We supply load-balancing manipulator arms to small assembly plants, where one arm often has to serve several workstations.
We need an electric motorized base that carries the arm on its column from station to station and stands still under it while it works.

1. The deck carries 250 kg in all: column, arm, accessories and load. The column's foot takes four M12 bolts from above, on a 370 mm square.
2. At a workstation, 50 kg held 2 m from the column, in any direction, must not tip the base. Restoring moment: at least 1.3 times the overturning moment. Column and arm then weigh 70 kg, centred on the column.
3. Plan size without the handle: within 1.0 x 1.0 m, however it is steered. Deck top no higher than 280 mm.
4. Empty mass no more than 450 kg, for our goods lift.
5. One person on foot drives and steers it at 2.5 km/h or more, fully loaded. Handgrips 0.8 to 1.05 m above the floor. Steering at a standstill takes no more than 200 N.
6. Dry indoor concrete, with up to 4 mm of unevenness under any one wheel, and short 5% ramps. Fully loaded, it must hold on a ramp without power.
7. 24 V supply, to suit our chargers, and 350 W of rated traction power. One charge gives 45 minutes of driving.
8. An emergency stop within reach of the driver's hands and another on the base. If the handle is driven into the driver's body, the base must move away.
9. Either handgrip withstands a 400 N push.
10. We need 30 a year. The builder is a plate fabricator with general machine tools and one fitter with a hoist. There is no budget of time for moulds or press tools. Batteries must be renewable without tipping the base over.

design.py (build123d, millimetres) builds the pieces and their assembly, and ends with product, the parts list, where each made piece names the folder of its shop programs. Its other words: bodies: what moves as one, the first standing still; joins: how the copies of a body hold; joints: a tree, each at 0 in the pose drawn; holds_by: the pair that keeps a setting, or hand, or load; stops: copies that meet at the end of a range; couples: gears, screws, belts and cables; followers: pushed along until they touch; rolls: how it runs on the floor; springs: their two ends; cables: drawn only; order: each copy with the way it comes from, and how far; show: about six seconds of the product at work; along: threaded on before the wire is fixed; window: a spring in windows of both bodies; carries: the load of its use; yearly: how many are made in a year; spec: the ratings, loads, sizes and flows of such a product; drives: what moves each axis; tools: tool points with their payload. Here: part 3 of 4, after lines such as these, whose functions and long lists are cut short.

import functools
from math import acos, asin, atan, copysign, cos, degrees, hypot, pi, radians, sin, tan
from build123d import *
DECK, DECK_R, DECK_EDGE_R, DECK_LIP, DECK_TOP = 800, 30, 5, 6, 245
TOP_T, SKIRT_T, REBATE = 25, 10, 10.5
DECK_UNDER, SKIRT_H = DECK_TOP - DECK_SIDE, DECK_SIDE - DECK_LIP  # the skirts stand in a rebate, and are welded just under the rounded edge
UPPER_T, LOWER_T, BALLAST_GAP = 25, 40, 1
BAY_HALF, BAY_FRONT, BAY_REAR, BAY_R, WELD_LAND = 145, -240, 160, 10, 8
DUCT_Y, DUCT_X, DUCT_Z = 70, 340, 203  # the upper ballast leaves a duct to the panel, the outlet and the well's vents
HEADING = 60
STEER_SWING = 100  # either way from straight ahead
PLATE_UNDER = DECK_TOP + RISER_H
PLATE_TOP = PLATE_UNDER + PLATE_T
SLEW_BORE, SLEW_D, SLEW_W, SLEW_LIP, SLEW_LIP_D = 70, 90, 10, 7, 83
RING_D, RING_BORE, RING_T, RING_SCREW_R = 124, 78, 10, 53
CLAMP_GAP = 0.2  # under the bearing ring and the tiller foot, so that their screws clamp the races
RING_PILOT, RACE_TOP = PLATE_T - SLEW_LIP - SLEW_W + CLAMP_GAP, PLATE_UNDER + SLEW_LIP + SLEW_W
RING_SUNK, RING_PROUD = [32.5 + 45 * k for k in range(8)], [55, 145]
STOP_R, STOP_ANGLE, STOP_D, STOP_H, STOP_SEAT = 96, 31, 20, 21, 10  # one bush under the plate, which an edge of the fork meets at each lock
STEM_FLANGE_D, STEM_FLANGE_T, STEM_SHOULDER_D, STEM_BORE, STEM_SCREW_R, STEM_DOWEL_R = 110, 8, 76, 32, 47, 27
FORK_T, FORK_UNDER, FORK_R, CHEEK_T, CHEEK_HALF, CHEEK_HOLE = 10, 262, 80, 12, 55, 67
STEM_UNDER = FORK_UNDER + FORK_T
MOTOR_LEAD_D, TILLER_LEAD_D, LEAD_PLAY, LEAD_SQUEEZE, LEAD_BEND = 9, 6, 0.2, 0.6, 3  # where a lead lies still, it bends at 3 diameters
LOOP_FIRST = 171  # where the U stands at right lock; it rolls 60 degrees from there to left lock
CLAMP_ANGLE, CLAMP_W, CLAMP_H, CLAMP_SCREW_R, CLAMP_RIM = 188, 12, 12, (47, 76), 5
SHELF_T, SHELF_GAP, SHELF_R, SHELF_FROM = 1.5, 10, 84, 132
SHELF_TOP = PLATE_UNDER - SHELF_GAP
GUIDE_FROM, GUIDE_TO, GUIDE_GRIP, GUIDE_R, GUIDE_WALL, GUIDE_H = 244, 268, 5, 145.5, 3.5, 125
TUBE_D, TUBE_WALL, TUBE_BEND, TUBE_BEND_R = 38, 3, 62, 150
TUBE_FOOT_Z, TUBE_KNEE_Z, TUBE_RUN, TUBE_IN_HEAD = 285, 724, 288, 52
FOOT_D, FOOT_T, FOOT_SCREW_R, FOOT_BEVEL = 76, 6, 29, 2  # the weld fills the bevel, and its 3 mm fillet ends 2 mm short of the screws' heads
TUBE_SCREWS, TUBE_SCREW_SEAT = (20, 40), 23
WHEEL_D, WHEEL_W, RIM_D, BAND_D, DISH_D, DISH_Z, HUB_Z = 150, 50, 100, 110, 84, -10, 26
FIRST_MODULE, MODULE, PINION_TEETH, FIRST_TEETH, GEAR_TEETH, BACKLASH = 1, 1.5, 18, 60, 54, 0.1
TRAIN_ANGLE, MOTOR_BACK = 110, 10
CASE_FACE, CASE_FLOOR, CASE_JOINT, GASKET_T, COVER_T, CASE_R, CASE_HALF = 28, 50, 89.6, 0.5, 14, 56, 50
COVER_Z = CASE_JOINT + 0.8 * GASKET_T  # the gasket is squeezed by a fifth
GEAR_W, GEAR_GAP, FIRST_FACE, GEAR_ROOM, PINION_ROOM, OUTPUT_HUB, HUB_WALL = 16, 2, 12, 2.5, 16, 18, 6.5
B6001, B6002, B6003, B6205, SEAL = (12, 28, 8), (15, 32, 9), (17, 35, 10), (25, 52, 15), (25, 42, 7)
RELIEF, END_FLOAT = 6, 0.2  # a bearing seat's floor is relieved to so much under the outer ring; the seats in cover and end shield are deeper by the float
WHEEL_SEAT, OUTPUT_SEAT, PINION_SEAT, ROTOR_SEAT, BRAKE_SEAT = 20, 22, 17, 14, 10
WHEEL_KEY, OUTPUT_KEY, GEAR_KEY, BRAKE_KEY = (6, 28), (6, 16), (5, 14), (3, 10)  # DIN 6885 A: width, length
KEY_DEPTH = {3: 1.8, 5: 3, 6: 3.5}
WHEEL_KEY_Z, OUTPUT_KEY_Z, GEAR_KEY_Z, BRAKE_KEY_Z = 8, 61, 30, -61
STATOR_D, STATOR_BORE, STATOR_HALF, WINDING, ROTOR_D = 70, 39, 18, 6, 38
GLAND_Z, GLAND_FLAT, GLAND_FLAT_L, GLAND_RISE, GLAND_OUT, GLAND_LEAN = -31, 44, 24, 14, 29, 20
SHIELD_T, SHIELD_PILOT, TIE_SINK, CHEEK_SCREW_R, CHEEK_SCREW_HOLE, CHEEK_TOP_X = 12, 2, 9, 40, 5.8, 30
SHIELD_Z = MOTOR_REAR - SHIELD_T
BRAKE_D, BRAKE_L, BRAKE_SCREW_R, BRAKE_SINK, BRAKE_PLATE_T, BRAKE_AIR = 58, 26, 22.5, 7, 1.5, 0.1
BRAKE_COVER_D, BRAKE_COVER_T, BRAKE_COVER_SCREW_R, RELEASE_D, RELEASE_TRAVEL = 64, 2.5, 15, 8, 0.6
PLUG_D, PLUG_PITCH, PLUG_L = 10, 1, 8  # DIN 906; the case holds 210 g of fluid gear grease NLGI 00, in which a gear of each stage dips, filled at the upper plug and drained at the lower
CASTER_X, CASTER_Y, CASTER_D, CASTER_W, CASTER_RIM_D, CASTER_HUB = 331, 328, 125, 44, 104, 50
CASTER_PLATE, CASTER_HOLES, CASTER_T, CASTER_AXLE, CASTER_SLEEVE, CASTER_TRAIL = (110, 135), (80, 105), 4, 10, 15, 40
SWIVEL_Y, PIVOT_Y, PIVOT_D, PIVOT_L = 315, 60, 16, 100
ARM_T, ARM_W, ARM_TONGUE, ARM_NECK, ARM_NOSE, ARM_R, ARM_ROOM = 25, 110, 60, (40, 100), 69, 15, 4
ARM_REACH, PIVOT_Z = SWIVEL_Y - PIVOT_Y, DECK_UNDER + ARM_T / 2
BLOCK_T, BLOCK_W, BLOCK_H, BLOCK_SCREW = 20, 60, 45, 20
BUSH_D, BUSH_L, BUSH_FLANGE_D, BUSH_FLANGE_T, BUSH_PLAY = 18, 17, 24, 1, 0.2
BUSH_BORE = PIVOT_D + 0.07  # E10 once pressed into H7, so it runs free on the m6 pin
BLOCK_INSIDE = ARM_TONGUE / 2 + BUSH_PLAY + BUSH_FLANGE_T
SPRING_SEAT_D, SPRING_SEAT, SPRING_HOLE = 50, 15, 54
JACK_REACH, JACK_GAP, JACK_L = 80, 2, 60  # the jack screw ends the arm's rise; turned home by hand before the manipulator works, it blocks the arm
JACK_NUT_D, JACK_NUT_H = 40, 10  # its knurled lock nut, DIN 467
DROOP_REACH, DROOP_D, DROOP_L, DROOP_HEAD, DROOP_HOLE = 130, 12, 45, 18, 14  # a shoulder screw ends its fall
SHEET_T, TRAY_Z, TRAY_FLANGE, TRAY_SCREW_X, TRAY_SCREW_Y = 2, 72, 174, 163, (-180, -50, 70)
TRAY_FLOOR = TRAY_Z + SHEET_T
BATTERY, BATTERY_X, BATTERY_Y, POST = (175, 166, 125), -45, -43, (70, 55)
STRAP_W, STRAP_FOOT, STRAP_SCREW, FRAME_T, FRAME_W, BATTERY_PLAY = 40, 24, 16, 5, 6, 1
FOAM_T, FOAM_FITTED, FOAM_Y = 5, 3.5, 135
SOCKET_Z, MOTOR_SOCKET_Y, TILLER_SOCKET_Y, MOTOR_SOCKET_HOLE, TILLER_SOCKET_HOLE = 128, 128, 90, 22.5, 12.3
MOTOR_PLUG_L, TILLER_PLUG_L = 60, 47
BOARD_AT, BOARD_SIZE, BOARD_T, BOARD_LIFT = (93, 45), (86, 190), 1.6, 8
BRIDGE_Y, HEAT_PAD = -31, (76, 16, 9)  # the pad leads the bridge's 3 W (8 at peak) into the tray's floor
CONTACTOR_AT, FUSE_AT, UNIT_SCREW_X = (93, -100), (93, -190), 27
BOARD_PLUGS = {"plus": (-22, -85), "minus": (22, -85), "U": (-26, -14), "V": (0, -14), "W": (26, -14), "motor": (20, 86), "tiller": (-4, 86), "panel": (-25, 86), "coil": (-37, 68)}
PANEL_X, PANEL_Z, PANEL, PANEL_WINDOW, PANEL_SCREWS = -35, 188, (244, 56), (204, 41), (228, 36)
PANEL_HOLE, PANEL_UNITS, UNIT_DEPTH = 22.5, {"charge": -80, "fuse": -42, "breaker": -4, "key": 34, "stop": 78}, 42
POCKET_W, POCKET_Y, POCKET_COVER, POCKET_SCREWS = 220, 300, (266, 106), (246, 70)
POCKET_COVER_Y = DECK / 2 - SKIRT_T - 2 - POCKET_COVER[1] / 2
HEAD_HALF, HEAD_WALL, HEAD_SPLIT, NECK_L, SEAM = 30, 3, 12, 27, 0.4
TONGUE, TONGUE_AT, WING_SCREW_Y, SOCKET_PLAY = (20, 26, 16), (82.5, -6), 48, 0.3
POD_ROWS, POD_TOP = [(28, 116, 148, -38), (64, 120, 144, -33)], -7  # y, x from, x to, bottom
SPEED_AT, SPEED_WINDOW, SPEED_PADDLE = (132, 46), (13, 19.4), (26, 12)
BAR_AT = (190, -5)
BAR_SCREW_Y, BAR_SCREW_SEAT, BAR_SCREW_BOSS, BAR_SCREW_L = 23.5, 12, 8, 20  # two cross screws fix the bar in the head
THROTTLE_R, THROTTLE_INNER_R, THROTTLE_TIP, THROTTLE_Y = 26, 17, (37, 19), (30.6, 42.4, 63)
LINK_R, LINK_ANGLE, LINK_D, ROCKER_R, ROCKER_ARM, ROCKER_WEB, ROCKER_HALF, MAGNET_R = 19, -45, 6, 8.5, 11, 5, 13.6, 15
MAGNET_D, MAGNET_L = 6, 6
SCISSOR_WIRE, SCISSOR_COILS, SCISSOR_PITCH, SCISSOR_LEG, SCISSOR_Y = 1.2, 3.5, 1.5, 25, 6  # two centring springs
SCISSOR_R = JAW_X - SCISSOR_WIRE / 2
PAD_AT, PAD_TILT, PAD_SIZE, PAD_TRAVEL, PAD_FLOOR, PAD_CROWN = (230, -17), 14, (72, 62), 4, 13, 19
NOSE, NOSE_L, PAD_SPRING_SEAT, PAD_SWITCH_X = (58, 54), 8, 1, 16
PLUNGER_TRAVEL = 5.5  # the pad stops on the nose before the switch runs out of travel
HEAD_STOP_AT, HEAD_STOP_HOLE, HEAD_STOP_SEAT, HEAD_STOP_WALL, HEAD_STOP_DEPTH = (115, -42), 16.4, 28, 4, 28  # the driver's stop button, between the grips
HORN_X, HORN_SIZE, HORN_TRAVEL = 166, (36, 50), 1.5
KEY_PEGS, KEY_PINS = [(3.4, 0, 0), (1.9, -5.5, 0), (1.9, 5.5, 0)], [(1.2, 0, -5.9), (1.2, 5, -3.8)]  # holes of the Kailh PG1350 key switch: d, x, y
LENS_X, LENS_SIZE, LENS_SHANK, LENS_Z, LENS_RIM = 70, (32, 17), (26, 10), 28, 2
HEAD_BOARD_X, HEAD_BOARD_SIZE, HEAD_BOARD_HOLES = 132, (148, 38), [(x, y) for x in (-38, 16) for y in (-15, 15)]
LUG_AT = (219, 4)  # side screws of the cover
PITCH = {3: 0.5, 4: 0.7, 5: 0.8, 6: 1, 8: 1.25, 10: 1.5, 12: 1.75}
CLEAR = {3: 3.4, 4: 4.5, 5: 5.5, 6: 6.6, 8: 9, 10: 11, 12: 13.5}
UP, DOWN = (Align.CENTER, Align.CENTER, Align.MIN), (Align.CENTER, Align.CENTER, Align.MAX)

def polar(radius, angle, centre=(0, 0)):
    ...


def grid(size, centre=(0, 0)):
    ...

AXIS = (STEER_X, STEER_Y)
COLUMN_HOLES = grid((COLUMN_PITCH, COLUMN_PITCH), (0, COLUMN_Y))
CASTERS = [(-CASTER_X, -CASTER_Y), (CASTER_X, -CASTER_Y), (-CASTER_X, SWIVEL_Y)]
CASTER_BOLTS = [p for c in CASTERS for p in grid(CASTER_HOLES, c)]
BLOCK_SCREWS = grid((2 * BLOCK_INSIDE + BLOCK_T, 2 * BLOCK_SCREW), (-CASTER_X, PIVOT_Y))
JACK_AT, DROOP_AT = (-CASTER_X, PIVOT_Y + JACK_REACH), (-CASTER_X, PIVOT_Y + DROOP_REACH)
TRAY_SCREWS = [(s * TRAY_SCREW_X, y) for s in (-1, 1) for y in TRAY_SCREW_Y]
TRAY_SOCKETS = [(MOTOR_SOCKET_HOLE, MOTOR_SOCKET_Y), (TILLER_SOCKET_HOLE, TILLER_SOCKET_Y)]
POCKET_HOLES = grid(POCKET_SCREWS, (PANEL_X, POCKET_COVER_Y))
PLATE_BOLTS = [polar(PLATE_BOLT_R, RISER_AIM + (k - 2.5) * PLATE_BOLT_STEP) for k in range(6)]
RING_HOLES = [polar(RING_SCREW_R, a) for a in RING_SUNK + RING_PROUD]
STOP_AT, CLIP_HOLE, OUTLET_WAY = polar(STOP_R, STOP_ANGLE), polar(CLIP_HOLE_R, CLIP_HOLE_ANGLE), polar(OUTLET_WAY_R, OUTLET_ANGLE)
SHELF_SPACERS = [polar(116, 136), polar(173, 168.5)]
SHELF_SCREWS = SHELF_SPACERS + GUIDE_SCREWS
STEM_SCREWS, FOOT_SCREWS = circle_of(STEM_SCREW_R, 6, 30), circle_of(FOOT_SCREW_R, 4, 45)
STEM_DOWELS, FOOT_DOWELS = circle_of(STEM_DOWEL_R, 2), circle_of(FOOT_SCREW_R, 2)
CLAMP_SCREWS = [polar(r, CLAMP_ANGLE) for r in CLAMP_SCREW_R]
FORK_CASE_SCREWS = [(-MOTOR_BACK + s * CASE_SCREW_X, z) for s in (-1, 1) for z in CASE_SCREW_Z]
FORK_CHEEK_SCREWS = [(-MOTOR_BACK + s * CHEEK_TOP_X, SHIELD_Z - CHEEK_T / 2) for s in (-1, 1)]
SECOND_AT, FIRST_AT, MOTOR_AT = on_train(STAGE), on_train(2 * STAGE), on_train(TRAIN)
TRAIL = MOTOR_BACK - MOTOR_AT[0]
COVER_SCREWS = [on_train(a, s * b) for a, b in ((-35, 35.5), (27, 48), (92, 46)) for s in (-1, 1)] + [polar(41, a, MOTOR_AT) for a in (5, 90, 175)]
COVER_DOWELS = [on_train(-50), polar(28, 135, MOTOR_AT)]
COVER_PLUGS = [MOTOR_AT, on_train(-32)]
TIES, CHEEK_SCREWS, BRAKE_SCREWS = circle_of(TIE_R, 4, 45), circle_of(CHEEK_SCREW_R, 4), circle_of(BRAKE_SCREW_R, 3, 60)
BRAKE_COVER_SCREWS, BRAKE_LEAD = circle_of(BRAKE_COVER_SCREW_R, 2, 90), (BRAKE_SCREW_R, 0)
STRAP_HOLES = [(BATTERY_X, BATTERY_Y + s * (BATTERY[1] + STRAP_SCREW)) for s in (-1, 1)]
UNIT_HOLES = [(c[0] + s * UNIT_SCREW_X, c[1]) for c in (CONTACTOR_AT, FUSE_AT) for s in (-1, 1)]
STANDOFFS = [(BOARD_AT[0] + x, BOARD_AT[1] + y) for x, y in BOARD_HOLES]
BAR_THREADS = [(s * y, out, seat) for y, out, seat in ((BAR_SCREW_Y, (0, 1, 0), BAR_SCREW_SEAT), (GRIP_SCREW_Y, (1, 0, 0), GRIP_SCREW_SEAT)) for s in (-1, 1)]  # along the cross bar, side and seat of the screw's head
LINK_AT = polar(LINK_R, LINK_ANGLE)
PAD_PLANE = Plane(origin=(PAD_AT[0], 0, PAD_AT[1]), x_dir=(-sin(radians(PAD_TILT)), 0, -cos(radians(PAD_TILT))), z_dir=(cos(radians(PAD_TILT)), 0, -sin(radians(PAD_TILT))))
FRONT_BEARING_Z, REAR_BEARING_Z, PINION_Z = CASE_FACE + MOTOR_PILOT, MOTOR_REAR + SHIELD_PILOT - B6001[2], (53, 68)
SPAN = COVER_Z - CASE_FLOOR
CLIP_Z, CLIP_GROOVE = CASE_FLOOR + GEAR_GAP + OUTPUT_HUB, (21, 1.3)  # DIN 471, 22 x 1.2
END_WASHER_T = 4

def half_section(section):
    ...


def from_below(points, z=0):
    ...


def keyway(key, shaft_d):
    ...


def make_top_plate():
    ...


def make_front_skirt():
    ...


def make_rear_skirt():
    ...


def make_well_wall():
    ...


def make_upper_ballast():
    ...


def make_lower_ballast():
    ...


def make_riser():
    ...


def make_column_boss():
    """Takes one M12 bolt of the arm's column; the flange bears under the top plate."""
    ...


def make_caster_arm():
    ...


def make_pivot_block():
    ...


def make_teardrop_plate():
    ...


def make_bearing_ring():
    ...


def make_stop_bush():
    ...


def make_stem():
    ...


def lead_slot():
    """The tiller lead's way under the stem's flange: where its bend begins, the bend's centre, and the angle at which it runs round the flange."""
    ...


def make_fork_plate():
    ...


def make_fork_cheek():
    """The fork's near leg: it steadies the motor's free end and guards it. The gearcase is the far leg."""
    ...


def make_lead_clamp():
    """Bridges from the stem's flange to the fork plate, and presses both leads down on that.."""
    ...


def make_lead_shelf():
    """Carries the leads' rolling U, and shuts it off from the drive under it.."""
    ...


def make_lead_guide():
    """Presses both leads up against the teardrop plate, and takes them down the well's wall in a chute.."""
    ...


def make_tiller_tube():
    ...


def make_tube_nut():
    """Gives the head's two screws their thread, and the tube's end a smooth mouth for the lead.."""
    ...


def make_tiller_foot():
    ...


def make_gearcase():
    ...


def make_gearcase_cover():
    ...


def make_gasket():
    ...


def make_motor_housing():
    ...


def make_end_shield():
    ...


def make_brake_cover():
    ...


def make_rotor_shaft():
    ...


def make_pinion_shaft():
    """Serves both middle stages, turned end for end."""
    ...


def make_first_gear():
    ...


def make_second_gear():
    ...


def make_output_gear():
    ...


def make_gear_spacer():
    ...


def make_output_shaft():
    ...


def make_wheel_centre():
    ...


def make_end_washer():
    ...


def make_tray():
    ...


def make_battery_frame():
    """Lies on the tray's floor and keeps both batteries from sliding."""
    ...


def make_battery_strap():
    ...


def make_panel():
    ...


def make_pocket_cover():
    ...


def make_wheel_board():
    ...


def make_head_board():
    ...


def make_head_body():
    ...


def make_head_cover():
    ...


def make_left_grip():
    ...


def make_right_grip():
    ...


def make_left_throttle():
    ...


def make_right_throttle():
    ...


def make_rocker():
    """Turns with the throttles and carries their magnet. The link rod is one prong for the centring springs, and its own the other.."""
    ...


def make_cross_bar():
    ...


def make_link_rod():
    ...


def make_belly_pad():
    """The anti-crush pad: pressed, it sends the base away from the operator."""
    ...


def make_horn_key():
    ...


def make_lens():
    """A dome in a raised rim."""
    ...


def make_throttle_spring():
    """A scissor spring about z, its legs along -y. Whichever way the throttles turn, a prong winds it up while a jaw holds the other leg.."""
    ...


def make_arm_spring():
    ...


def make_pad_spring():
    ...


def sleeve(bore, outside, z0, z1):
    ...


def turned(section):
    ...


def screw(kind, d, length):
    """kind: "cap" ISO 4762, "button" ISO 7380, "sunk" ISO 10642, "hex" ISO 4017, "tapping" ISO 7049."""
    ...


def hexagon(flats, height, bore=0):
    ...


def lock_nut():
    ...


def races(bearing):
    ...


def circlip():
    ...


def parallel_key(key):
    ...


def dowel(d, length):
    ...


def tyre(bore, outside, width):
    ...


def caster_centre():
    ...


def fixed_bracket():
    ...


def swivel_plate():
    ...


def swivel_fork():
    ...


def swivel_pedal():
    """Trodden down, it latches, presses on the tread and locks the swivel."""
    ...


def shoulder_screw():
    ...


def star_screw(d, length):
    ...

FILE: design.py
def socket_plug(d, length):
    """A set screw or a screw plug, its top at z = 0."""
    with BuildPart() as part:
        revolve(half_section([(0, -length), (d / 2, -length, 0.6), (d / 2, 0), (0, 0)]), Axis.Z)
        with BuildSketch():
            RegularPolygon(d / 4, 6, major_radius=False)
        extrude(amount=-4.5, mode=Mode.SUBTRACT)
    return part.part


def stator():
    with BuildPart() as part:
        add(sleeve(STATOR_BORE, STATOR_D, -STATOR_HALF, STATOR_HALF))
        add(turned([(21, -STATOR_HALF - WINDING, 2), (31.5, -STATOR_HALF - WINDING, 2), (31.5, STATOR_HALF + WINDING, 2), (21, STATOR_HALF + WINDING, 2)]))
    return part.part


def brake_plate():
    """The steel face that the springs press the disc on."""
    with BuildPart() as plate:
        add(sleeve(B6001[1] - RELIEF, BRAKE_D, -BRAKE_PLATE_T, 0))
        for d, points in ((CLEAR[3], BRAKE_SCREWS), (5, [BRAKE_LEAD])):
            with Locations(*points):
                Hole(d / 2)
    return plate.part


def brake_body():
    with BuildPart() as body:
        revolve(half_section([(19, -BRAKE_PLATE_T), (19, -6), (10, -6), (10, -14), (2.5, -14), (2.5, -20), (4.75, -20), (4.75, -BRAKE_L), (BRAKE_D / 2, -BRAKE_L, 1), (BRAKE_D / 2, -BRAKE_PLATE_T)]), Axis.Z)
        with Locations(*from_below(BRAKE_SCREWS, -BRAKE_L)):
            CounterBoreHole(CLEAR[3] / 2, 3, BRAKE_SINK)
        with Locations(*[(*p, -BRAKE_L) for p in BRAKE_COVER_SCREWS]):
            Hole(3 / 2, 8)
    return body.part


def brake_disc():
    face, back = -BRAKE_PLATE_T - BRAKE_AIR, BRAKE_AIR - 6
    with BuildPart() as disc:
        revolve(half_section([(BRAKE_SEAT / 2 + 0.02, face), (BRAKE_SEAT / 2 + 0.02, -13), (9, -13), (9, back), (18, back), (18, face)]), Axis.Z)
        add(keyway(BRAKE_KEY, BRAKE_SEAT), mode=Mode.SUBTRACT)
    return disc.part


def gland():
    """An elbow: the lead leaves along +x."""
    with BuildPart() as part:
        add(hexagon(19, 3.5))
        revolve(half_section([(0, -8), (8, -8), (8, 3.5), (9, 3.5), (9, GLAND_RISE + 9, 4), (0, GLAND_RISE + 9)]), Axis.Z)
        with Locations(Location((0, 0, GLAND_RISE), (0, 90, 0))):
            add(turned([(0, 0), (8, 0), (8, 12), (10, 12), (10, GLAND_OUT, 3), (0, GLAND_OUT)]))
        with Locations(Location((GLAND_OUT, 0, GLAND_RISE), (0, 90, 0))):
            Hole(5, GLAND_OUT)
        with Locations((0, 0, GLAND_RISE)):
            Hole(5.5, GLAND_RISE + 8)
    return part.part


def panel_socket(fixing, flange, nose, nose_l):
    """A round connector's socket, from the panel's face: its fixing thread, flange and threaded nose."""
    return turned([(0, -12), (fixing / 2, -12, 0.5), (fixing / 2, 0), (flange / 2, 0), (flange / 2, 2), (nose / 2, 2), (nose / 2, nose_l, 0.5), (0, nose_l)])


def round_plug(nose, nose_l, d, length):
    """Its plug, from the same face: coupling nut and body."""
    return turned([(0, nose_l), (nose / 2, nose_l), (nose / 2, 3, 0.3), (d / 2, 3, 0.3), (d / 2, nose_l + 6, 0.5), (d / 2 - 1, nose_l + 6), (d / 2 - 1, length, 2), (0, length)])


def post_boot():
    """Grips a battery's post, and lets its lead out along +x."""
    with BuildPart() as boot:
        revolve(half_section([(6.85, 0), (10, 0), (10, 12, 2), (0, 12), (0, 9.5), (6.85, 9.5)]), Axis.Z)
        with Locations((0, 0, 2.5)):
            Box(12, 6.5, 7, align=(Align.MIN, Align.CENTER, Align.MIN), mode=Mode.SUBTRACT)
    return boot.part


def battery():
    with BuildPart() as part:
        Box(*BATTERY, align=UP)
        fillet(part.edges().filter_by(Axis.Z), 5)
        chamfer(part.faces().sort_by(Axis.Z)[-1].edges(), 2)
        with Locations(*[(POST[0], s * POST[1], BATTERY[2]) for s in (-1, 1)]):
            Cylinder(7, 4, align=UP)
    return part.part


def footed_unit(size, stud_y):
    """A contactor or fuse holder: foot, body and two terminal studs."""
    with BuildPart() as part:
        with BuildSketch():
            RectangleRounded(2 * UNIT_SCREW_X + 12, 16, 4)
            with Locations(*[(s * UNIT_SCREW_X, 0) for s in (-1, 1)]):
                Circle(CLEAR[4] / 2, mode=Mode.SUBTRACT)
        extrude(amount=3)
        with BuildSketch():
            RectangleRounded(*size[:2], 4)
        extrude(amount=size[2])
        with Locations(*[(0, s * stud_y, size[2]) for s in (-1, 1)]):
            Cylinder(3, 10, align=UP)
            add(hexagon(10, 5))
    return part.part


def panel_unit(front):
    """A 22 mm panel device: its barrel."""
    return turned([(0, -UNIT_DEPTH), (10, -UNIT_DEPTH), (10, -14), (11, -14), (11, 0), (14.5, 0), (14.5, 4, 1), *front])


def speed_switch():
    length, width = SPEED_PADDLE
    with BuildPart() as part:
        Box(19, 12.7, 11, align=DOWN)
        Box(length + 2, width + 3, 1.5, align=UP)
        with Locations((-3.5, 0), (3.5, 0)):
            Box(0.8, 4.8, 17, align=DOWN)
        with BuildSketch(Plane.XZ):
            Polygon((-length / 2, 1.5), (length / 2, 1.5), (length / 2, 2.5), (-length / 2, 7), align=None)
        extrude(amount=width / 2, both=True)
    return part.part


def key_switch_body():
    with BuildPart() as part:
        Box(14, 14, 5.5, align=UP)
        with Locations((0, 0, 2)):
            Box(7.2, 12.2, 1 + HORN_TRAVEL, align=UP, mode=Mode.SUBTRACT)
            Box(5.2, 10.2, 4, align=UP, mode=Mode.SUBTRACT)
        for d, *at in KEY_PEGS + KEY_PINS:
            with Locations(tuple(at)):
                Cylinder(d / 2 - 0.1, 3, align=DOWN)
    return part.part


def key_switch_stem():
    with BuildPart() as part:
        with Locations((0, 0, 2 + HORN_TRAVEL)):
            Box(7, 12, 1, align=UP)
            Box(5, 10, 24 - HEAD_SPLIT - BOARD_T - 2 - HORN_TRAVEL, align=UP)
    return part.part


# ================================================================ where the parts stand
STEER = Location((*AXIS, 0), (0, 0, HEADING))
ON_PLATE = Location((*AXIS, PLATE_TOP))

DRIVE = STEER * Plane(origin=(-TRAIL, 0, WHEEL_D / 2), x_dir=(-1, 0, 0), z_dir=(0, 1, 0)).location
MOTOR = DRIVE * Pos(*MOTOR_AT)
OUTPUT = DRIVE * Rot(Z=TRAIN_ANGLE)
SECOND = DRIVE * Pos(*SECOND_AT, CASE_FLOOR) * Rot(Z=TRAIN_ANGLE + 180 / PINION_TEETH)
FIRST = DRIVE * Pos(*FIRST_AT, COVER_Z) * Rot(Z=TRAIN_ANGLE) * Rot(X=180)
ROTOR = MOTOR * Rot(Z=TRAIN_ANGLE + 180 / PINION_TEETH)
HEAD = STEER * Pos(Z=TUBE_KNEE_Z) * Rot(Y=TUBE_BEND - 90) * Pos(X=TUBE_RUN)
BAR = HEAD * Pos(BAR_AT[0], 0, BAR_AT[1])
PAD = HEAD * PAD_PLANE.location
PANEL_FACE = Plane(origin=(PANEL_X, DECK / 2, PANEL_Z), x_dir=(-1, 0, 0), z_dir=(0, 1, 0)).location
FLIP = Rot(X=180)
CASTER_AXLES = [Location((x, y - CASTER_TRAIL * (y > 0), CASTER_D / 2), (0, 90, 0)) for x, y in CASTERS]
BATTERIES = [Pos(BATTERY_X, BATTERY_Y + s * BATTERY[1] / 2, TRAY_FLOOR) for s in (-1, 1)]
GLAND = MOTOR * Plane(origin=(GLAND_FLAT, 0, GLAND_Z), x_dir=(0, *polar(1, -GLAND_LEAN)), z_dir=(1, 0, 0)).location
PIVOT = Pos(-CASTER_X, PIVOT_Y, PIVOT_Z)
PIVOT_ENDS = [PIVOT * Plane(origin=(s * BLOCK_INSIDE, 0, 0), x_dir=(0, -s, 0), z_dir=(-s, 0, 0)).location for s in (-1, 1)]
MOTOR_SOCKET, TRAY_SOCKET = (Location((BAY_HALF + SHEET_T, y, SOCKET_Z), (0, 90, 0)) for d, y in TRAY_SOCKETS)
TILLER_SOCKETS = [(TRAY_SOCKET, SHEET_T), (HEAD * Pos(X=TUBE_IN_HEAD) * Rot(Y=-90), HEAD_WALL)]  # each with the wall that it stands in
HEAD_STOP = HEAD * Pos(HEAD_STOP_AT[0], 0, HEAD_STOP_AT[1]) * FLIP
SCISSORS = [BAR * Rot(Z=turn) * Pos(Y=-SCISSOR_Y) * Rot(X=90) for turn in (0, 180)]
POSTS = [(BATTERY_X + POST[0], BATTERY_Y + i * BATTERY[1] / 2 + j * POST[1]) for i in (-1, 1) for j in (-1, 1)]
SMALL_BEARINGS = [DRIVE * Pos(*p, z) for p in (SECOND_AT, FIRST_AT) for z in (CASE_FLOOR - B6002[2], COVER_Z)] + [MOTOR * Pos(Z=FRONT_BEARING_Z)]
CASTER_OUTSIDE = CASTER_HUB / 2 + CASTER_T - 1


def on_shaft(key, shaft_d, z):
    return Pos(shaft_d / 2 - KEY_DEPTH[key[0]], 0, z)


if __name__ == "__main__":
    boss, block, pinion_shaft, spacer, scissor = make_column_boss(), make_pivot_block(), make_pinion_shaft(), make_gear_spacer(), make_throttle_spring()
    bush = turned([(BUSH_BORE / 2, BUSH_FLANGE_T - BUSH_L), (BUSH_D / 2, BUSH_FLANGE_T - BUSH_L, 0.3), (BUSH_D / 2, 0), (BUSH_FLANGE_D / 2, 0), (BUSH_FLANGE_D / 2, BUSH_FLANGE_T), (BUSH_BORE / 2, BUSH_FLANGE_T, 0.5)])
    slew, small, rear, main, outer = (races(b) for b in ((SLEW_BORE, SLEW_D, SLEW_W), B6002, B6001, B6205, B6003))
    bracket, centre, caster_tyre = fixed_bracket(), caster_centre(), tyre(CASTER_RIM_D, CASTER_D, CASTER_W)
    sides = [Rot(X=-90 * s) for s in (-1, 1)]
    assembly = Compound(children=[
        Pos(Z=DECK_TOP - TOP_T) * make_top_plate(),  # Top plate-1
        Pos(Z=DECK_UNDER) * make_front_skirt(),  # Front skirt-1
        Pos(Z=DECK_UNDER) * make_rear_skirt(),  # Rear skirt-1
        Pos(*AXIS, DECK_UNDER) * make_well_wall(),  # Well wall-1
        Pos(Z=DECK_UNDER + LOWER_T) * make_upper_ballast(),  # Upper ballast-1
        Pos(Z=DECK_UNDER) * make_lower_ballast(),  # Lower ballast-1
        Pos(*AXIS, DECK_TOP) * make_riser(),  # Riser-1
        *[Pos(*p, DECK_TOP - TOP_T) * boss for p in COLUMN_HOLES],  # Column boss

        Pos(-CASTER_X, PIVOT_Y, DECK_UNDER) * make_caster_arm(),  # Caster arm-1
        PIVOT * Rot(Y=90) * Pos(Z=-PIVOT_L / 2) * dowel(PIVOT_D, PIVOT_L),  # Pivot pin-1
        *[place * Pos(Z=-BLOCK_T) * block for place in PIVOT_ENDS],  # Pivot block
        *[place * bush for place in PIVOT_ENDS],  # Pivot bush
        *[Pos(*p, DECK_UNDER + LOWER_T - BLOCK_H) * FLIP * screw("cap", 8, 60) for p in BLOCK_SCREWS],  # Block screw
        Pos(*CASTERS[2], DECK_UNDER + ARM_T - SPRING_SEAT) * make_arm_spring(),  # Arm spring-1
        Pos(*JACK_AT, DECK_UNDER + LOWER_T - JACK_GAP - JACK_L) * FLIP * star_screw(12, JACK_L),  # Jack screw-1
        Pos(*JACK_AT, DECK_UNDER) * FLIP * turned([(6, 0), (JACK_NUT_D / 2, 0, 1), (JACK_NUT_D / 2, JACK_NUT_H, 1), (6, JACK_NUT_H)]),  # Jack nut-1
        Pos(*DROOP_AT, DECK_UNDER + LOWER_T - DROOP_L) * FLIP * shoulder_screw(),  # Droop screw-1
        *[Pos(*p, DECK_UNDER) * bracket for p in CASTERS[:2]],  # Fixed caster bracket
        Pos(*CASTERS[2], DECK_UNDER) * swivel_plate(),  # Swivel caster plate-1
        Pos(*CASTERS[2], DECK_UNDER) * swivel_fork(),  # Swivel caster fork-1
        Pos(*CASTERS[2], DECK_UNDER) * swivel_pedal(),  # Swivel caster pedal-1
        *[place * centre for place in CASTER_AXLES],  # Caster wheel
        *[place * caster_tyre for place in CASTER_AXLES],  # Caster tread
        *[place * sleeve(CASTER_AXLE + 0.1, CASTER_SLEEVE, -CASTER_HUB / 2, CASTER_HUB / 2) for place in CASTER_AXLES],  # Caster sleeve
        *[place * Pos(Z=-CASTER_OUTSIDE) * FLIP * screw("hex", CASTER_AXLE, 70) for place in CASTER_AXLES],  # Caster axle
        *[place * Pos(Z=CASTER_OUTSIDE) * lock_nut() for place in CASTER_AXLES],  # Caster nut
        *[Pos(*p, DECK_UNDER - CASTER_T) * FLIP * screw("hex", 10, 20) for p in CASTER_BOLTS],  # Caster bolt

        Pos(Z=TRAY_Z) * make_tray(),  # Tray-1
        *[Pos(*p, DECK_UNDER - SHEET_T) * FLIP * screw("cap", 6, 12) for p in TRAY_SCREWS + POCKET_HOLES],  # Underside screw
        *[place * battery() for place in BATTERIES],  # Battery
        *[Pos(*p, TRAY_FLOOR + BATTERY[2]) * Rot(Z=turn) * post_boot() for p, turn in zip(POSTS, (0, 90, -90, 0))],  # Post boot
        Pos(BATTERY_X, BATTERY_Y, TRAY_FLOOR) * make_battery_frame(),  # Battery frame-1
        Pos(BATTERY_X, BATTERY_Y, TRAY_FLOOR + FRAME_T) * make_battery_strap(),  # Battery strap-1
        *[Pos(BATTERY_X, BATTERY_Y + s * FOAM_Y, TRAY_FLOOR + BATTERY[2] + FOAM_FITTED) * Box(STRAP_W, STRAP_W, FOAM_T, align=DOWN) for s in (-1, 1)],  # Battery pad
        *[Pos(*p, TRAY_Z) * FLIP * turned([(2.5, -0.9), (3.2, -0.9), (3.2, 0), (4.35, 0), (4.35, 2), (2.5, 2)]) for p in STRAP_HOLES],  # Strap nut
        *[Pos(*p, TRAY_FLOOR + FRAME_T + SHEET_T) * screw("cap", 5, 12) for p in STRAP_HOLES],  # Strap screw
        Pos(*CONTACTOR_AT, TRAY_FLOOR) * footed_unit((38, 44, 62), 12),  # Contactor-1
        Pos(*FUSE_AT, TRAY_FLOOR) * footed_unit((26, 56, 20), 15),  # Fuse holder-1
        *[Pos(*p, TRAY_Z) * FLIP * turned([(2, -0.9), (2.7, -0.9), (2.7, 0), (3.95, 0), (3.95, 2), (2, 2)]) for p in UNIT_HOLES],  # Unit nut
        *[Pos(*p, TRAY_FLOOR + 3) * screw("cap", 4, 8) for p in UNIT_HOLES],  # Unit screw
        *[Pos(*p, TRAY_Z) * sleeve(3, 4.2, 0, SHEET_T + BOARD_LIFT) for p in STANDOFFS],  # Standoff
        Pos(*BOARD_AT, TRAY_FLOOR + BOARD_LIFT) * make_wheel_board(),  # Wheel board-1
        Pos(BOARD_AT[0], BOARD_AT[1] + BRIDGE_Y, TRAY_FLOOR) * Box(*HEAT_PAD, align=UP),  # Heat pad-1
        *[Pos(*p, TRAY_FLOOR + BOARD_LIFT + BOARD_T) * screw("cap", 3, 8) for p in STANDOFFS],  # Board screw
        MOTOR_SOCKET * panel_socket(22, 28, 23, 16),  # Motor socket-1
        MOTOR_SOCKET * round_plug(23, 16, 27, MOTOR_PLUG_L),  # Motor plug-1
        *[place * panel_socket(12, 15, 12, 10) for place, wall in TILLER_SOCKETS],  # Tiller socket
        *[place * round_plug(12, 10, 14.5, TILLER_PLUG_L) for place, wall in TILLER_SOCKETS],  # Tiller plug
        *[place * Pos(Z=-wall) * FLIP * hexagon(15, 3, 12) for place, wall in TILLER_SOCKETS],  # Socket nut
        PANEL_FACE * make_panel(),  # Panel-1
        *[PANEL_FACE * Pos(*p, SHEET_T) * screw("cap", 5, 10) for p in grid(PANEL_SCREWS)],  # Panel screw
        PANEL_FACE * Pos(PANEL_UNITS["charge"], 0, SHEET_T) * panel_unit([(9, 4), (9, -8), (0, -8)]),  # Charge socket-1
        PANEL_FACE * Pos(PANEL_UNITS["fuse"], 0, SHEET_T) * panel_unit([(9, 4), (9, 12, 1), (0, 12)]),  # Control fuse-1
        PANEL_FACE * Pos(PANEL_UNITS["breaker"], 0, SHEET_T) * panel_unit([(8, 4), (8, 14, 2), (0, 14)]),  # Breaker-1
        PANEL_FACE * Pos(PANEL_UNITS["key"], 0, SHEET_T) * panel_unit([(10, 4), (10, 10, 1), (3, 10), (3, 8), (0, 8)]),  # Key switch-1
        PANEL_FACE * Pos(PANEL_UNITS["stop"], 0, SHEET_T) * panel_unit([(9, 4), (9, 16), (20, 16), (20, 26, 4), (0, 28)]),  # Stop button-1
        *[PANEL_FACE * Pos(x, 0) * FLIP * hexagon(26, 4, 22) for x in PANEL_UNITS.values()],  # Panel nut
        MOTOR_SOCKET * Pos(Z=-SHEET_T) * FLIP * hexagon(26, 4, 22),  # Panel nut-6
        Pos(PANEL_X, POCKET_COVER_Y, DECK_UNDER - SHEET_T) * make_pocket_cover(),  # Pocket cover-1

        Pos(*AXIS, PLATE_UNDER) * make_teardrop_plate(),  # Teardrop plate-1
        *[ON_PLATE * Pos(*p) * sleeve(10.5, 20, 0, 2) for p in PLATE_BOLTS],  # Plate washer
        *[ON_PLATE * Pos(*p, 2) * screw("hex", 10, 40) for p in PLATE_BOLTS],  # Plate bolt
        Pos(*AXIS, PLATE_UNDER + SLEW_LIP) * slew[0],  # Steering bearing inner-1
        Pos(*AXIS, PLATE_UNDER + SLEW_LIP) * slew[1],  # Steering bearing outer-1
        ON_PLATE * Pos(Z=CLAMP_GAP) * make_bearing_ring(),  # Bearing ring-1
        *[ON_PLATE * Pos(*p, CLAMP_GAP + RING_T - 6.5 * (k < len(RING_SUNK))) * screw("cap", 6, 20) for k, p in enumerate(RING_HOLES)],  # Ring screw
        ON_PLATE * Pos(*CLIP_HOLE) * socket_plug(8, 12),  # Clip hole screw-1
        Pos(*AXIS, PLATE_UNDER) * Pos(*STOP_AT) * FLIP * make_stop_bush(),  # Stop bush-1
        Pos(*AXIS, PLATE_UNDER - STOP_SEAT) * Pos(*STOP_AT) * FLIP * screw("cap", 8, 20),  # Stop screw-1
        Pos(*AXIS, PLATE_UNDER) * make_lead_guide(),  # Lead guide-1
        Pos(*AXIS, SHELF_TOP - SHELF_T) * make_lead_shelf(),  # Lead shelf-1
        *[Pos(*AXIS) * Pos(*p) * sleeve(4.3, 8, SHELF_TOP, PLATE_UNDER) for p in SHELF_SPACERS],  # Shelf spacer
        *[Pos(*AXIS, SHELF_TOP - SHELF_T) * Pos(*p) * FLIP * screw("button", 4, 20) for p in SHELF_SCREWS],  # Shelf screw

        STEER * Pos(Z=STEM_UNDER) * make_stem(),  # Stem-1
        STEER * Pos(Z=FORK_UNDER) * make_fork_plate(),  # Fork plate-1
        *[STEER * Pos(*p, STEM_UNDER + STEM_FLANGE_T) * screw("sunk", 6, 16) for p in STEM_SCREWS],  # Stem screw
        *[STEER * Pos(*p, FORK_UNDER + 1) * dowel(5, 16) for p in STEM_DOWELS],  # Dowel
        *[STEER * Pos(*p, FORK_UNDER + FORK_T) * screw("sunk", 8, 25) for p in FORK_CASE_SCREWS],  # Case screw
        *[STEER * Pos(*p, FORK_UNDER + FORK_T) * screw("sunk", 5, 20) for p in FORK_CHEEK_SCREWS],  # Cheek top screw
        MOTOR * Pos(Z=SHIELD_Z - CHEEK_T) * make_fork_cheek(),  # Fork cheek-1
        *[MOTOR * Pos(*p, SHIELD_Z - CHEEK_T) * FLIP * screw("cap", 5, 20) for p in CHEEK_SCREWS],  # Cheek screw
        STEER * Rot(Z=CLAMP_ANGLE) * Pos(Z=STEM_UNDER) * make_lead_clamp(),  # Lead clamp-1
        *[STEER * Pos(*p, STEM_UNDER + CLAMP_H) * screw("sunk", 3, 20) for p in CLAMP_SCREWS],  # Clamp screw
        STEER * Pos(Z=TUBE_FOOT_Z) * make_tiller_tube(),  # Tiller tube-1
        HEAD * Rot(Y=90) * make_tube_nut(),  # Tube nut-1
        STEER * Pos(Z=RACE_TOP) * make_tiller_foot(),  # Tiller foot-1
        *[STEER * Pos(*p, RACE_TOP + FOOT_T - 16) * dowel(5, 16) for p in FOOT_DOWELS],  # Foot dowel
        *[STEER * Pos(*p, RACE_TOP + FOOT_T) * screw("cap", 6, 16) for p in FOOT_SCREWS],  # Foot screw

        DRIVE * make_gearcase(),  # Gearcase-1
        DRIVE * Pos(Z=CASE_JOINT) * make_gasket(),  # Gasket-1
        DRIVE * Pos(Z=COVER_Z) * make_gearcase_cover(),  # Gearcase cover-1
        *[DRIVE * Pos(*p, CASE_JOINT - 8) * dowel(5, 16) for p in COVER_DOWELS],  # Dowel
        *[DRIVE * Pos(*p, COVER_Z + COVER_T - 5.5) * screw("cap", 5, 20) for p in COVER_SCREWS],  # Cover screw
        *[DRIVE * Pos(*p, COVER_Z + COVER_T) * socket_plug(PLUG_D, PLUG_L) for p in COVER_PLUGS],  # Grease plug
        *[place * small[0] for place in SMALL_BEARINGS],  # Bearing 6002 inner
        *[place * small[1] for place in SMALL_BEARINGS],  # Bearing 6002 outer
        MOTOR * Pos(Z=REAR_BEARING_Z) * rear[0],  # Bearing 6001 inner-1
        MOTOR * Pos(Z=REAR_BEARING_Z) * rear[1],  # Bearing 6001 outer-1
        DRIVE * Pos(Z=CASE_FLOOR - B6205[2]) * main[0],  # Bearing 6205 inner-1
        DRIVE * Pos(Z=CASE_FLOOR - B6205[2]) * main[1],  # Bearing 6205 outer-1
        DRIVE * Pos(Z=COVER_Z) * outer[0],  # Bearing 6003 inner-1
        DRIVE * Pos(Z=COVER_Z) * outer[1],  # Bearing 6003 outer-1
        DRIVE * Pos(Z=CASE_FACE) * turned([(12.5, 2), (17, 2), (17, 0), (21, 0), (21, 6.8), (18, 6.8), (18, 4), (12.5, 4)]),  # Shaft seal-1
        OUTPUT * make_output_shaft(),  # Output shaft-1
        OUTPUT * Pos(Z=CASE_FLOOR + GEAR_GAP) * make_output_gear(),  # Output gear-1
        OUTPUT * on_shaft(OUTPUT_KEY, OUTPUT_SEAT, OUTPUT_KEY_Z) * parallel_key(OUTPUT_KEY),  # Output key-1
        OUTPUT * Pos(Z=CLIP_Z) * circlip(),  # Circlip-1
        OUTPUT * make_wheel_centre(),  # Wheel centre-1
        OUTPUT * sleeve(RIM_D, BAND_D, -WHEEL_W / 2, WHEEL_W / 2),  # Tyre band-1
        OUTPUT * tyre(BAND_D, WHEEL_D, WHEEL_W),  # Drive tyre-1
        OUTPUT * on_shaft(WHEEL_KEY, WHEEL_SEAT, WHEEL_KEY_Z) * parallel_key(WHEEL_KEY),  # Wheel key-1
        OUTPUT * Pos(Z=DISH_Z - END_WASHER_T) * make_end_washer(),  # End washer-1
        OUTPUT * Pos(Z=DISH_Z - END_WASHER_T) * FLIP * screw("cap", 8, 20),  # Wheel screw-1
        *[place * pinion_shaft for place in (SECOND, FIRST)],  # Pinion shaft
        SECOND * Pos(Z=SPAN - GEAR_GAP - GEAR_W) * make_second_gear(),  # Second gear-1
        FIRST * Pos(Z=SPAN - GEAR_GAP - GEAR_W) * make_first_gear(),  # First gear-1
        *[place * on_shaft(GEAR_KEY, PINION_SEAT, GEAR_KEY_Z) * parallel_key(GEAR_KEY) for place in (SECOND, FIRST)],  # Gear key
        *[place * Pos(Z=SPAN - GEAR_GAP) * spacer for place in (SECOND, FIRST)],  # Gear spacer
        ROTOR * make_rotor_shaft(),  # Rotor shaft-1
        ROTOR * sleeve(ROTOR_SEAT + 0.04, ROTOR_D, -STATOR_HALF, STATOR_HALF),  # Motor rotor-1
        ROTOR * on_shaft(BRAKE_KEY, BRAKE_SEAT, BRAKE_KEY_Z) * parallel_key(BRAKE_KEY),  # Brake key-1
        ROTOR * Pos(Z=SHIELD_Z) * brake_disc(),  # Brake disc-1
        MOTOR * stator(),  # Motor stator-1
        MOTOR * Pos(Z=-STATOR_HALF - WINDING) * sleeve(36, 58, -BOARD_T, 0),  # Hall ring-1
        MOTOR * make_motor_housing(),  # Motor housing-1
        MOTOR * make_end_shield(),  # End shield-1
        *[MOTOR * Pos(*p, SHIELD_Z + TIE_SINK) * FLIP * screw("cap", 4, 80) for p in TIES],  # Tie screw
        GLAND * gland(),  # Gland-1
        MOTOR * Pos(Z=SHIELD_Z) * brake_body(),  # Brake-1
        MOTOR * Pos(Z=SHIELD_Z) * brake_plate(),  # Brake plate-1
        MOTOR * Pos(Z=SHIELD_Z - 20 - RELEASE_TRAVEL) * FLIP * screw("cap", 5, 6),  # Release screw-1
        *[MOTOR * Pos(*p, SHIELD_Z - BRAKE_L + BRAKE_SINK) * FLIP * screw("cap", 3, 25) for p in BRAKE_SCREWS],  # Brake screw
        MOTOR * Pos(Z=SHIELD_Z - BRAKE_L) * make_brake_cover(),  # Brake cover-1
        *[MOTOR * Pos(*p, SHIELD_Z - BRAKE_L - BRAKE_COVER_T) * FLIP * screw("cap", 3, 8) for p in BRAKE_COVER_SCREWS],  # Brake cover screw
        MOTOR * Pos(Z=SHIELD_Z - BRAKE_L - BRAKE_COVER_T) * turned([(0, -1.5), (6, -1.5, 0.8), (6, 0), (RELEASE_D / 2 + 0.15, 0), (RELEASE_D / 2 + 0.15, 2.4, 0.5), (0, 2.4)]),  # Release plug-1

        HEAD * make_head_body(),  # Head body-1
        HEAD * make_head_cover(),  # Head cover-1
        HEAD * make_left_grip(),  # Left grip-1
        HEAD * make_right_grip(),  # Right grip-1
        *[HEAD * Pos(x, 0) * sleeve(6.4, 8, -TUBE_SCREW_SEAT, -TUBE_D / 2) for x in TUBE_SCREWS],  # Tube spacer
        *[HEAD * Pos(x, 0, -TUBE_SCREW_SEAT) * FLIP * sleeve(6.4, 12, 0, 1.6) for x in TUBE_SCREWS],  # Tube washer
        *[HEAD * Pos(x, 0, -TUBE_SCREW_SEAT - 1.6) * FLIP * screw("button", 6, 16) for x in TUBE_SCREWS],  # Tube screw
        *[HEAD * Pos(TONGUE_AT[0], s * WING_SCREW_Y, -22.5) * FLIP * screw("cap", 4, 40) for s in (-1, 1)],  # Wing screw
        *[HEAD * Pos(TONGUE_AT[0], s * WING_SCREW_Y, HEAD_SPLIT) * FLIP * sleeve(4, 5, -6, 0) for s in (-1, 1)],  # Wing insert
        *[HEAD * Pos(LUG_AT[0], 0, LUG_AT[1]) * turn * Pos(Z=HEAD_HALF) * screw("sunk", 3, 8) for turn in sides],  # Lug screw
        *[HEAD * Pos(LUG_AT[0], 0, LUG_AT[1]) * turn * Pos(Z=HEAD_HALF - HEAD_WALL - 0.1) * sleeve(3, 4, -4, 0) for turn in sides],  # Lug insert
        BAR * sides[0] * make_cross_bar(),  # Cross bar-1
        *[BAR * sides[0] * Plane(origin=(0, 0, z), z_dir=out).location * Pos(Z=seat) * screw("cap", 3, BAR_SCREW_L) for z, out, seat in BAR_THREADS],  # Bar screw
        BAR * make_left_throttle(),  # Left throttle-1
        BAR * make_right_throttle(),  # Right throttle-1
        BAR * make_rocker(),  # Rocker-1
        BAR * Pos(LINK_AT[0], 0, LINK_AT[1]) * sides[0] * make_link_rod(),  # Link rod-1
        *[BAR * Pos(LINK_AT[0], 0, LINK_AT[1]) * turn * Pos(Z=THROTTLE_Y[1] - 3.3) * screw("cap", 3, 10) for turn in sides],  # Link screw
        BAR * Pos(Z=MAGNET_R - MAGNET_L) * sleeve(0, MAGNET_D, 0, MAGNET_L),  # Magnet-1
        *[place * scissor for place in SCISSORS],  # Throttle spring
        PAD * make_belly_pad(),  # Belly pad-1
        PAD * Pos(Z=PAD_SPRING_SEAT) * make_pad_spring(),  # Pad spring-1
        PAD * Pos(PAD_SWITCH_X, 0, NOSE_L) * turned([(0, -20), (5, -20), (5, -2), (7, -2), (7, 0), (2.1, 0), (2.1, -2), (3.1, -2), (3.1, -3 - PLUNGER_TRAVEL), (0, -3 - PLUNGER_TRAVEL)]),  # Pad switch-1
        PAD * Pos(PAD_SWITCH_X, 0, NOSE_L) * turned([(0, -3), (3, -3), (3, -2), (2, -2), (2, PAD_FLOOR - NOSE_L, 0.5), (0, PAD_FLOOR - NOSE_L)]),  # Pad plunger-1
        PAD * Pos(PAD_SWITCH_X, 0, -HEAD_WALL) * FLIP * hexagon(13, 2.5, 10),  # Switch nut-1
        *[HEAD * Pos(SPEED_AT[0], s * SPEED_AT[1], POD_TOP) * Rot(Z=90 * s) * speed_switch() for s in (-1, 1)],  # Speed switch
        HEAD_STOP * turned([(0, -HEAD_STOP_DEPTH), (7.5, -HEAD_STOP_DEPTH), (7.5, -12), (8, -12), (8, 0), (11, 0), (11, 3, 1), (7, 3), (7, 11), (14.5, 11), (14.5, 19, 3), (0, 20)]),  # Head stop button-1
        HEAD_STOP * Pos(Z=-HEAD_STOP_WALL) * FLIP * hexagon(19, 4, 16),  # Stop nut-1
        HEAD * Pos(HEAD_BOARD_X, 0, HEAD_SPLIT) * make_head_board(),  # Head board-1
        *[HEAD * Pos(HEAD_BOARD_X + x, y, HEAD_SPLIT + BOARD_T) * screw("tapping", 2.9, 9.5) for x, y in HEAD_BOARD_HOLES],  # Head board screw
        HEAD * Pos(HORN_X, 0, HEAD_SPLIT + BOARD_T) * key_switch_body(),  # Horn switch-1
        HEAD * Pos(HORN_X, 0, HEAD_SPLIT + BOARD_T) * key_switch_stem(),  # Horn stem-1
        HEAD * Pos(X=HORN_X) * make_horn_key(),  # Horn key-1
        HEAD * Pos(LENS_X, 0, LENS_Z) * make_lens(),  # Lens-1
    ])


# ================================================================ the product
def copies(name, *numbers):
    """copies("Pin", 4): Pin-1 to Pin-4; copies("Pin", 3, 4): Pin-3 and Pin-4."""
    first, last = numbers if len(numbers) == 2 else (1, *numbers)
    return [f"{name}-{k}" for k in range(first, last + 1)]


def one(*names):
    return [f"{name}-1" for name in names]


def races_of(size, k=1):
    return [f"Bearing {size} {race}-{k}" for race in ("inner", "outer")]


def point(place, *local):
    return [round(v, 3) for v in (place * Pos(*local)).position]


def way(place, *local):
    return [round(v, 5) for v in ((place * Pos(*local)).position - place.position).normalized()]


def put(names, source=None, travel=None):
    step = {"put": [names] if isinstance(names, str) else names}
    return step | ({"from": source, "travel": travel} if source else {})


def group(name, *steps):
    return {"group": name, "steps": list(steps)}


def hinge(name, on, moves, place, axis, **more):
    return {"name": name, "type": "hinge", "on": on, "moves": moves, "at": point(place, 0, 0, 0), "axis": way(place, *axis), **more}


def made(material, finish, *names):
    return {name: {"folder": name.lower().replace(" ", "_"), "material": material, "finish": finish} for name in names}


def bought(name, finish=None, grams=None, material=None, **more):
    return {"bought": name, **{k: v for k, v in (("finish", finish), ("grams", grams), ("material", material)) if v}, **more}


def thread(male, d, pitch, start, end):
    return {"male": male, "d": d, "pitch": pitch, "from": list(start), "to": list(end)}

def run(body, place, *stations):
    """Points of a cable: each a place and a direction, in the coordinates of `place`."""
    return [[body, point(place, *at), way(place, *towards)] for at, towards in stations]


def round_well(body, radius, angle, z, sense, rise=0):
    """A cable's point in the well, running round the steering axis: sense 1 anticlockwise, -1 clockwise, 0 upright."""
    return [body, [round(v, 2) for v in (*polar(radius, angle, AXIS), z)], [round(v, 4) for v in (*polar(sense, angle + 90), rise)]]


def rolling_loop(d, wrap, outer, drop, socket, plug_length):
    """From the fork's clamp round the stem's flange, in a U over the shelf, along the riser to the guide, down its chute, and under the deck to a plug."""
    clamp, bend = HEADING + CLAMP_ANGLE, LOOP_FIRST + (STEER_SWING - STRAIGHT) * wrap / (wrap + outer)
    held, lying, top = STEM_UNDER + (d - LEAD_SQUEEZE) / 2, SHELF_TOP + d / 2, PLATE_UNDER - (d - LEAD_SQUEEZE) / 2
    centre, grip_end = Pos(*polar((wrap + outer) / 2, bend, AXIS), lying) * Rot(Z=bend), GUIDE_FROM + GUIDE_GRIP
    return [round_well("steering", wrap, clamp + 5, held, -1), round_well("steering", wrap, clamp - 5, held, -1), round_well("steering", wrap, (clamp + bend) / 2, held + LEAD_SQUEEZE, -1),
            *run("frame", centre, *[((*polar((outer - wrap) / 2, a), 0), (*polar(1, a + 90), 0)) for a in range(180, 361, 45)]),
            round_well("frame", outer, (bend + GUIDE_FROM) / 2, lying, 1), round_well("frame", outer, GUIDE_FROM, top, 1), round_well("frame", outer, grip_end, top, 1),
            round_well("frame", outer, drop, top - outer * radians(drop - grip_end), 0, -1), round_well("frame", outer, drop, DECK_UNDER, 0, -1),
            *run("frame", Pos(*AXIS, SOCKET_Z) * Rot(Z=drop), ((outer + DECK_UNDER - SOCKET_Z, 0, 0), (1, 0, 0))), *run("frame", socket, *[((0, 0, plug_length + out), (0, 0, -1)) for out in (8, 0)])]


def cable(d, finish, *parts):
    return {"d": d, "finish": finish + " rubber", "through": [station for part in parts for station in part]}


def plug(name):
    return (BOARD_AT[0] + BOARD_PLUGS[name][0], BOARD_AT[1] + BOARD_PLUGS[name][1])


def down_to(spot, z, high=150):
    return [((*spot, high), (0, 0, -1)), ((*spot, z), (0, 0, -1))]


def up_from(spot, z, high=150):
    return [((*spot, z), (0, 0, 1)), ((*spot, high), (0, 0, 1))]


def at_panel(unit, shift, sense):
    """The rear terminal of a panel device, and the duct in front of it; sense 1 toward the device."""
    x = PANEL_X - PANEL_UNITS[unit] + shift
    return [((x, POCKET_Y - 5, DUCT_Z), (0, sense, 0)), ((x, DECK / 2 + SHEET_T - UNIT_DEPTH, PANEL_Z), (0, sense, 0))][::sense]


WORLD, ABOVE, BENEATH, BEHIND, BEFORE, LEFT, RIGHT = Location(), [0, 0, 1], [0, 0, -1], [0, 1, 0], [0, -1, 0], [-1, 0, 0], [1, 0, 0]
FAR, NEAR = way(DRIVE, 0, 0, 1), way(DRIVE, 0, 0, -1)
HEAD_UP, HEAD_DOWN, HEAD_OUT, HEAD_IN, PAD_OUT, PAD_IN = way(HEAD, 0, 0, 1), way(HEAD, 0, 0, -1), way(HEAD, 1, 0, 0), way(HEAD, -1, 0, 0), way(PAD, 0, 0, 1), way(PAD, 0, 0, -1)
BOARD_TOP, POST_Z = TRAY_FLOOR + BOARD_LIFT + BOARD_T, TRAY_FLOOR + BATTERY[2] + 4
FUSE_STUDS, CONTACTOR_STUDS = ([(c[0], c[1] + s * y) for s in (-1, 1)] for c, y in ((FUSE_AT, 15), (CONTACTOR_AT, 12)))
FUSE_Z, CONTACTOR_Z = TRAY_FLOOR + 30, TRAY_FLOOR + 72
BLACK, GREY, ORANGE = "#101012 paint", "#45464a plastic", "#f07818 plastic"
S235, GEAR_STEEL, ALU = "mild steel S235", "case-hardening steel 16MnCr5", "aluminium 6061-T6"
FIXED_CASTER, SWIVEL_CASTER = "fixed castor 125 x 44, polyurethane, 350 kg", "swivel castor 125 x 44 with total lock, polyurethane, 350 kg"
CASTER_WHEEL = "castor wheel 125 x 44 with ball bearings, polyurethane on aluminium, 350 kg"
PRESS_ON_TYRE = "press-on tyre 150 x 50 x 100, polyurethane on a steel band, 450 kg"
MOTOR_KIT = "frameless brushless motor 70 x 36, 24 V 350 W, 3000 rpm, 1.1 Nm, 2.2 Nm peak, with Hall ring and winding thermistor"
BRAKE_UNIT, SLEW_UNIT = "spring-applied brake 24 V 10 W, 2.5 Nm, with steel friction plate and release screw", "crossed roller bearing 70x90x10, sealed"
PAD_SWITCH, HORN_SWITCH = "plunger switch M10x0.75, 24 V 1 A, switches at 1.5 mm, 5.5 mm travel", "low-profile key switch 14 x 14, Kailh PG1350"
M22 = [thread(True, 22, 1, (0, 0, 0), (0, 0, -14))]
SCISSOR_ENDS = [(SCISSOR_R, -SCISSOR_LEG, 0), (-SCISSOR_R, LINK_AT[1], SCISSOR_COILS * SCISSOR_PITCH)]  # where a jaw holds one leg, and a prong the other
SLOT_KNEE, _, SLOT_END = lead_slot()
STRAIGHT = 90 - HEADING

product = {
    "name": "Electric mobile base for a manipulator arm",
    "yearly": 30,
    "pieces": {
        **made(S235, BLACK, "Top plate", "Front skirt", "Rear skirt", "Well wall", "Upper ballast", "Lower ballast", "Riser", "Teardrop plate", "Fork plate", "Fork cheek", "Tiller tube", "Tiller foot", "Battery frame",
               "Caster arm", "Pivot block"),
        **made("steel DC01", BLACK, "Tray", "Battery strap", "Panel", "Pocket cover"),
        **made("steel C45", "zinc steel", "Column boss", "Stem", "Tube nut", "Stop bush", "Wheel centre", "End washer"),
        **made("stainless steel 304", "stainless steel", "Bearing ring", "Lead shelf", "Link rod"),
        **made("stainless steel 420", "stainless steel", "Cross bar"),
        **made(ALU, "aluminium", "Gearcase", "Gearcase cover", "Motor housing", "End shield", "Brake cover"),
        **made(GEAR_STEEL, "steel", "Rotor shaft", "Pinion shaft", "First gear", "Second gear", "Output gear"),
        **made("alloy steel 42CrMo4", "blackened steel", "Output shaft", "Gear spacer"),
        **made("rubber NBR", "black rubber", "Gasket"),
        **made("spring steel", "steel", "Throttle spring", "Pad spring", "Arm spring"),
        **made("FR4", "green", "Wheel board", "Head board"),
        **made("PA12", GREY, "Head body", "Head cover", "Left grip", "Right grip", "Rocker", "Lead clamp", "Lead guide"),
        **made("PA12", ORANGE, "Left throttle", "Right throttle", "Belly pad", "Horn key"),
        **made("resin", "#55575c plastic", "Lens"),
        "Fixed caster bracket": bought(FIXED_CASTER, "zinc steel", 850, "steel"),
        "Swivel caster plate": bought(SWIVEL_CASTER, "zinc steel", 760, "steel"),
        "Swivel caster fork": bought(SWIVEL_CASTER, "zinc steel", 570, "steel"),
        "Swivel caster pedal": bought(SWIVEL_CASTER, "zinc steel", 150, "steel"),
        "Pivot bush": bought("flanged polymer bush 16x18x17, bore E10, 80 MPa", "#55585c plastic", 1.6, "PA6-GF30"),
        "Jack screw": bought("star grip screw DIN6336 63, M12x60, steel stud", "black plastic", 125, "steel", threads=[thread(True, 12, PITCH[12], (0, 0, 0), (0, 0, -JACK_L))]),
        "Jack nut": bought("knurled nut DIN467 M12", "zinc steel", 85, "steel", threads=[thread(False, 12, PITCH[12], (0, 0, 0), (0, 0, JACK_NUT_H))]),
        "Droop screw": bought("shoulder screw ISO7379 12x45, M10", "blackened steel", 66, "steel", threads=[thread(True, 10, 1.5, (0, 0, -DROOP_L), (0, 0, -DROOP_L - 16))]),
        "Caster wheel": bought(CASTER_WHEEL, "#77787e paint", 700, "aluminium"),
        "Caster sleeve": bought(CASTER_WHEEL, "zinc steel", 38, "steel"),
        "Caster tread": bought(CASTER_WHEEL, "#d9a520 plastic", 190, "TPU"),
        "Drive tyre": bought(PRESS_ON_TYRE, "#d9a520 plastic", 490, "TPU"),
        "Tyre band": bought(PRESS_ON_TYRE, "steel", 650, "steel"),
        "Steering bearing inner": bought(SLEW_UNIT, "steel", 75, "steel"),
        "Steering bearing outer": bought(SLEW_UNIT, "steel", 95, "steel"),
        **{f"Bearing {size} {race}": bought(f"BEARING {size}") for size in (6001, 6002, 6003, 6205) for race in ("inner", "outer")},
        "Shaft seal": bought("radial shaft seal 25x42x7 NBR", "black rubber", 12, "rubber NBR"),
        "Circlip": bought("circlip DIN471 22x1.2", "blackened steel", 2, "spring steel", flexible=True),
        **{name: bought(f"parallel key DIN6885 A {w}x{w}x{length}", "steel", material="steel") for name, (w, length) in (("Wheel key", WHEEL_KEY), ("Output key", OUTPUT_KEY), ("Gear key", GEAR_KEY), ("Brake key", BRAKE_KEY))},
        "Motor stator": bought(MOTOR_KIT, "copper", 780, "steel"),
        "Motor rotor": bought(MOTOR_KIT, "blackened steel", 270, "steel"),
        "Hall ring": bought(MOTOR_KIT, "green plastic", 6, "FR4"),
        "Brake": bought(BRAKE_UNIT, "blackened steel", 380, "steel", threads=[thread(False, 3, 0.5, (*p, -BRAKE_L), (*p, 8 - BRAKE_L)) for p in BRAKE_COVER_SCREWS] + [thread(False, 5, 0.8, (0, 0, -20), (0, 0, -14))]),
        "Brake disc": bought(BRAKE_UNIT, "steel", 35, "steel"),
        "Brake plate": bought(BRAKE_UNIT, "steel", 26, "steel"),
        "Release screw": bought(BRAKE_UNIT, "zinc steel", 3, "steel", threads=[thread(True, 5, 0.8, (0, 0, 0), (0, 0, -6))]),  # turned in, it lifts the armature, and a dead base can be pushed
        "Release plug": bought("blanking plug 8 mm", "black rubber", 1, "rubber EPDM"),
        "Grease plug": bought("screw plug DIN906 M10x1", "zinc steel", 4, "steel", threads=[thread(True, PLUG_D, PLUG_PITCH, (0, 0, 0), (0, 0, -PLUG_L))]),
        "Gland": bought("elbow cable gland M16x1.5 with lock ring", "black plastic", 14, "PA6", threads=[thread(True, 16, 1.5, (0, 0, 0), (0, 0, -8))]),
        "Motor socket": bought("M23 hybrid panel socket, keyed, 3 poles of 40 A and 8 of 3 A", "chrome", 70, "zinc", threads=[thread(True, 22, 1, (0, 0, 0), (0, 0, -12)), thread(True, 23, 1, (0, 0, 2), (0, 0, 16))]),
        "Motor plug": bought("M23 hybrid cable plug, keyed, 3 poles of 40 A and 8 of 3 A", "chrome", 110, "zinc", threads=[thread(False, 23, 1, (0, 0, 3), (0, 0, 16))]),
        "Tiller socket": bought("M12 panel socket, A-coded, 8 poles of 2 A", "chrome", 12, "brass", threads=[thread(True, 12, 1, (0, 0, 0), (0, 0, -12)), thread(True, 12, 1, (0, 0, 2), (0, 0, 10))]),
        "Tiller plug": bought("M12 cable plug, A-coded, 8 poles of 2 A", "black plastic", 14, "PA6", threads=[thread(False, 12, 1, (0, 0, 3), (0, 0, 10))]),
        "Socket nut": bought("panel nut M12x1", "chrome", 2, "brass", threads=[thread(False, 12, 1, (0, 0, 0), (0, 0, 3))]),
        "Shelf spacer": bought("spacer sleeve 4.3x8x10", "zinc steel", 3, "steel"),
        "Post boot": bought("battery terminal boot 14 mm", "black rubber", 3, "rubber EPDM"),
        "Heat pad": bought("self-adhesive thermal gap pad 76x16x9, 3 W/mK", "#8fa0b8 plastic", 30, "silicone"),
